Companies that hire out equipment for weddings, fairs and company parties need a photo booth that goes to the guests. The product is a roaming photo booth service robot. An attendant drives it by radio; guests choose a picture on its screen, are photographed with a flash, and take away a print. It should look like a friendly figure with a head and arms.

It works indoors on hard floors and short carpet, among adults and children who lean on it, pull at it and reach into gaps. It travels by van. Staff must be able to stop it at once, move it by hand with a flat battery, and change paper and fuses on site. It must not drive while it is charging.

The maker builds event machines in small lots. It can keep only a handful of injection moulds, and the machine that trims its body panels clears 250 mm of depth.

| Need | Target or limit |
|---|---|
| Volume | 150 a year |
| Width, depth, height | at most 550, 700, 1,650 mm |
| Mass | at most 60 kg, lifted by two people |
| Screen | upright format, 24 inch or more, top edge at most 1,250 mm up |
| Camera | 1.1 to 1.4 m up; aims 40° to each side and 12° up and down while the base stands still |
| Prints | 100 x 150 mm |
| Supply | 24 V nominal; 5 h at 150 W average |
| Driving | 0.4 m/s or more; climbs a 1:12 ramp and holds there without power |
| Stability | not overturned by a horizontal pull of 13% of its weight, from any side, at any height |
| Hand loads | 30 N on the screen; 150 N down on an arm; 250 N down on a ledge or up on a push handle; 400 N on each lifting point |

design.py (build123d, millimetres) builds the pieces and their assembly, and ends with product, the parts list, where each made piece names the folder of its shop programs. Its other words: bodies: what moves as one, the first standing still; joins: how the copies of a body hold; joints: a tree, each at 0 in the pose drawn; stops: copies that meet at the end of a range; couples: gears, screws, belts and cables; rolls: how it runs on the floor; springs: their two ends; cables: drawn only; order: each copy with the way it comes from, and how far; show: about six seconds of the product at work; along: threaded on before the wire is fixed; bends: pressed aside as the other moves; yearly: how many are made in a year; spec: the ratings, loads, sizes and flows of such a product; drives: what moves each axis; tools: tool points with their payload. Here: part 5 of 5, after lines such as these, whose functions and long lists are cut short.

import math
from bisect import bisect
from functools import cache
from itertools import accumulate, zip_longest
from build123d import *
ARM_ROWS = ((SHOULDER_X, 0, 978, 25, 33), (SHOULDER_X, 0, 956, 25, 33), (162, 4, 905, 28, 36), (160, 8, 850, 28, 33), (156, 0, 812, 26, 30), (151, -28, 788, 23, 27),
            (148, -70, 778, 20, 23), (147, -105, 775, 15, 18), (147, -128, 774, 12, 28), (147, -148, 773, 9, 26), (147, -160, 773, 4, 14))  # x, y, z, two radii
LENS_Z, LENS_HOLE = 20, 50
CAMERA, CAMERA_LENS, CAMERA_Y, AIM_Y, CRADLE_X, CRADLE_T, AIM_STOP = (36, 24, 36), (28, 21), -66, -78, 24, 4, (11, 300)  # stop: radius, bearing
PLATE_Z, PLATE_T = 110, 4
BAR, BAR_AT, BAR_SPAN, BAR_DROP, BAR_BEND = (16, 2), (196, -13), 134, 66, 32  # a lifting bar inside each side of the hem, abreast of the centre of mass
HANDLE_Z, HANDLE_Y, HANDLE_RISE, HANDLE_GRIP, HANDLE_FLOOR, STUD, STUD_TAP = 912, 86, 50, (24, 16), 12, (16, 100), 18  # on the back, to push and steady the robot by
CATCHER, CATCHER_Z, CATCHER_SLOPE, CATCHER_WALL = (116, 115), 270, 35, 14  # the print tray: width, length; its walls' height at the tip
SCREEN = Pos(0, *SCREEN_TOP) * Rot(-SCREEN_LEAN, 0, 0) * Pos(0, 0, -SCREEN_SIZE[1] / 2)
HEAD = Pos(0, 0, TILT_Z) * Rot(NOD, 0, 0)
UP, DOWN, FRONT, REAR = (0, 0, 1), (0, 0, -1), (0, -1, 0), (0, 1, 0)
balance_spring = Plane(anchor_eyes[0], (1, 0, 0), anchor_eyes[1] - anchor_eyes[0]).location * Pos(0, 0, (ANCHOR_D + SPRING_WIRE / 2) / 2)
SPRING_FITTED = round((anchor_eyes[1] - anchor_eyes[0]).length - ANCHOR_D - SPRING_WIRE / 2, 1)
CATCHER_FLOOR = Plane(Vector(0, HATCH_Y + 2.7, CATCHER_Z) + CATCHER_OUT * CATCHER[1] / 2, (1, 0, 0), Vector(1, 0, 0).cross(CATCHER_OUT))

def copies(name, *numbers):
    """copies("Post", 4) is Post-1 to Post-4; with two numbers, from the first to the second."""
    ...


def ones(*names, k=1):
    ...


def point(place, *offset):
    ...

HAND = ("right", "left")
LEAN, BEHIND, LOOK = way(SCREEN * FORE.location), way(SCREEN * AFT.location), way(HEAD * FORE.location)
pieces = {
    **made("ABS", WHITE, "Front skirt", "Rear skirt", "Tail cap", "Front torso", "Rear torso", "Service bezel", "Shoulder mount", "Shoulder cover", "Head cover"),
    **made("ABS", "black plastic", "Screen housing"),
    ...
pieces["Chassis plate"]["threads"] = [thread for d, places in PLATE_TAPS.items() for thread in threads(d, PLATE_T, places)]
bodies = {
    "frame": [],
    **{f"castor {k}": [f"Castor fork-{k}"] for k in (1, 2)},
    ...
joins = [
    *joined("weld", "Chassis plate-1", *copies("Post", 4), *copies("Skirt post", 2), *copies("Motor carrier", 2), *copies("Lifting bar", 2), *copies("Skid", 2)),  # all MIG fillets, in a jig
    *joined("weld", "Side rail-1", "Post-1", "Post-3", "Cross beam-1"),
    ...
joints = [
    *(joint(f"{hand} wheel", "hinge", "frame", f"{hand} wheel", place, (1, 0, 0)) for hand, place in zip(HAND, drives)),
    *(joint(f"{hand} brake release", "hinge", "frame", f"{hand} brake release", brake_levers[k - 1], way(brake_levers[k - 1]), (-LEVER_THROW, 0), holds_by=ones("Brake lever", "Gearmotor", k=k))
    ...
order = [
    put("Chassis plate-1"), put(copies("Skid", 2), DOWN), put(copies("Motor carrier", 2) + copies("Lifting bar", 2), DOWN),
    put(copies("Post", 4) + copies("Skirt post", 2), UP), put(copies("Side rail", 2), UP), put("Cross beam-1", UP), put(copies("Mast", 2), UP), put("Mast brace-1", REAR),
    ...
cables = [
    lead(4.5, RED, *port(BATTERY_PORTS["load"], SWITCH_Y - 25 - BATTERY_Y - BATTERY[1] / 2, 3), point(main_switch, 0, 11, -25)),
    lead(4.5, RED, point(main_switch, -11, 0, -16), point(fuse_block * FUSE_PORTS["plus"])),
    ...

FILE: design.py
product = {
    "name": "Photo booth robot",
    "yearly": 150,
    "pieces": pieces,
    "bodies": bodies,
    "joins": joins,
    "joints": joints,
    "stops": [{"joint": "hatch", "at": 0, "between": ["Hatch-1", "Service bezel-1"]}],
    "couples": [{"follows": "stepper rotor", "drive": "head pan", "between": ["Motor pulley-1", "Neck pulley-1"], "belt": "Belt-1"}],
    "springs": [{"copy": "Balance spring-1", "from": ["neck", point(balance_spring)], "to": ["head", point(balance_spring, 0, 0, SPRING_FITTED)]}],
    "bends": [[buffer, "Drawer-1"] for buffer in copies("Drawer buffer", 2)],
    "rolls": {"along": list(FRONT), "wheels": [*([f"{hand} wheel", f"Tyre-{k}"] for k, hand in enumerate(HAND, 1)), *([f"castor wheel {k}", f"Castor wheel-{k}"] for k in (1, 2))]},
    "drives": [
        *({"joint": f"{hand} wheel", "by": ones("Gearmotor", "Gearmotor shaft", k=k), "rated": 7.6, "peak": 15, "speed": 360, "brake": True} for k, hand in enumerate(HAND, 1)),  # 0.191 N m x 50 x 0.8
        {"joint": "head pan", "by": ["Stepper-1", "Stepper shaft-1"], "rated": 0.9, "peak": 1.5, "speed": 60},  # 0.65 N m x 3, at the driver's current
        {"joint": "head tilt", "by": ["Tilt servo-1", "Servo output-1"], "rated": 0.85, "peak": 2.6, "speed": 60},  # stall at 6 V, and a third of it
    ],
    "tools": [{"on": "Camera-1", "at": point(HEAD, 0, CAMERA_Y - CAMERA[1] / 2 - CAMERA_LENS[1], LENS_Z), "payload_kg": 0.3}],
    "cables": cables,
    "order": order,
    "show": [{"move": {"roll": 500}, "seconds": 1.5}, {"move": {"head pan": -35}, "seconds": 0.8}, {"move": {"head pan": 35, "head tilt": -18}, "seconds": 1.3},
             {"move": {"head pan": 0, "head tilt": 0}, "seconds": 0.8}, {"light": True, "seconds": 0.6}, {"move": {"roll": 0}, "seconds": 1.5}],
    "spec": {"grams": 53300,
             "size": [470, None, 1485], "volts": 24, "watts": 150, "run_hours": 5, "mates": [["Screen housing-1", "VESA 100"], ["Neck plate-1", "NEMA 17"]],
             "loads": [{"on": "Touchscreen-1", "newtons": 30, "way": BEHIND, "at": point(SCREEN, 0, 0, 200)},
                       {"on": "Left arm-1", "newtons": 150, "way": list(DOWN), "at": list(ARM_ROWS[-3][:3])},  # a guest leans on it
                       {"on": "Print tray-1", "newtons": 250, "way": list(DOWN), "at": point(CATCHER_FLOOR.location, 0, CATCHER[1] / 2, 0)},
                       {"on": "Handle-1", "newtons": 250, "way": list(UP), "at": [0, HANDLE_Y + HANDLE_RISE - HANDLE_GRIP[1] / 2, HANDLE_Z]},
                       {"on": "Lifting bar-2", "newtons": 400, "way": list(UP), "at": [*BAR_AT, PLATE_Z - BAR_DROP]}]},
}
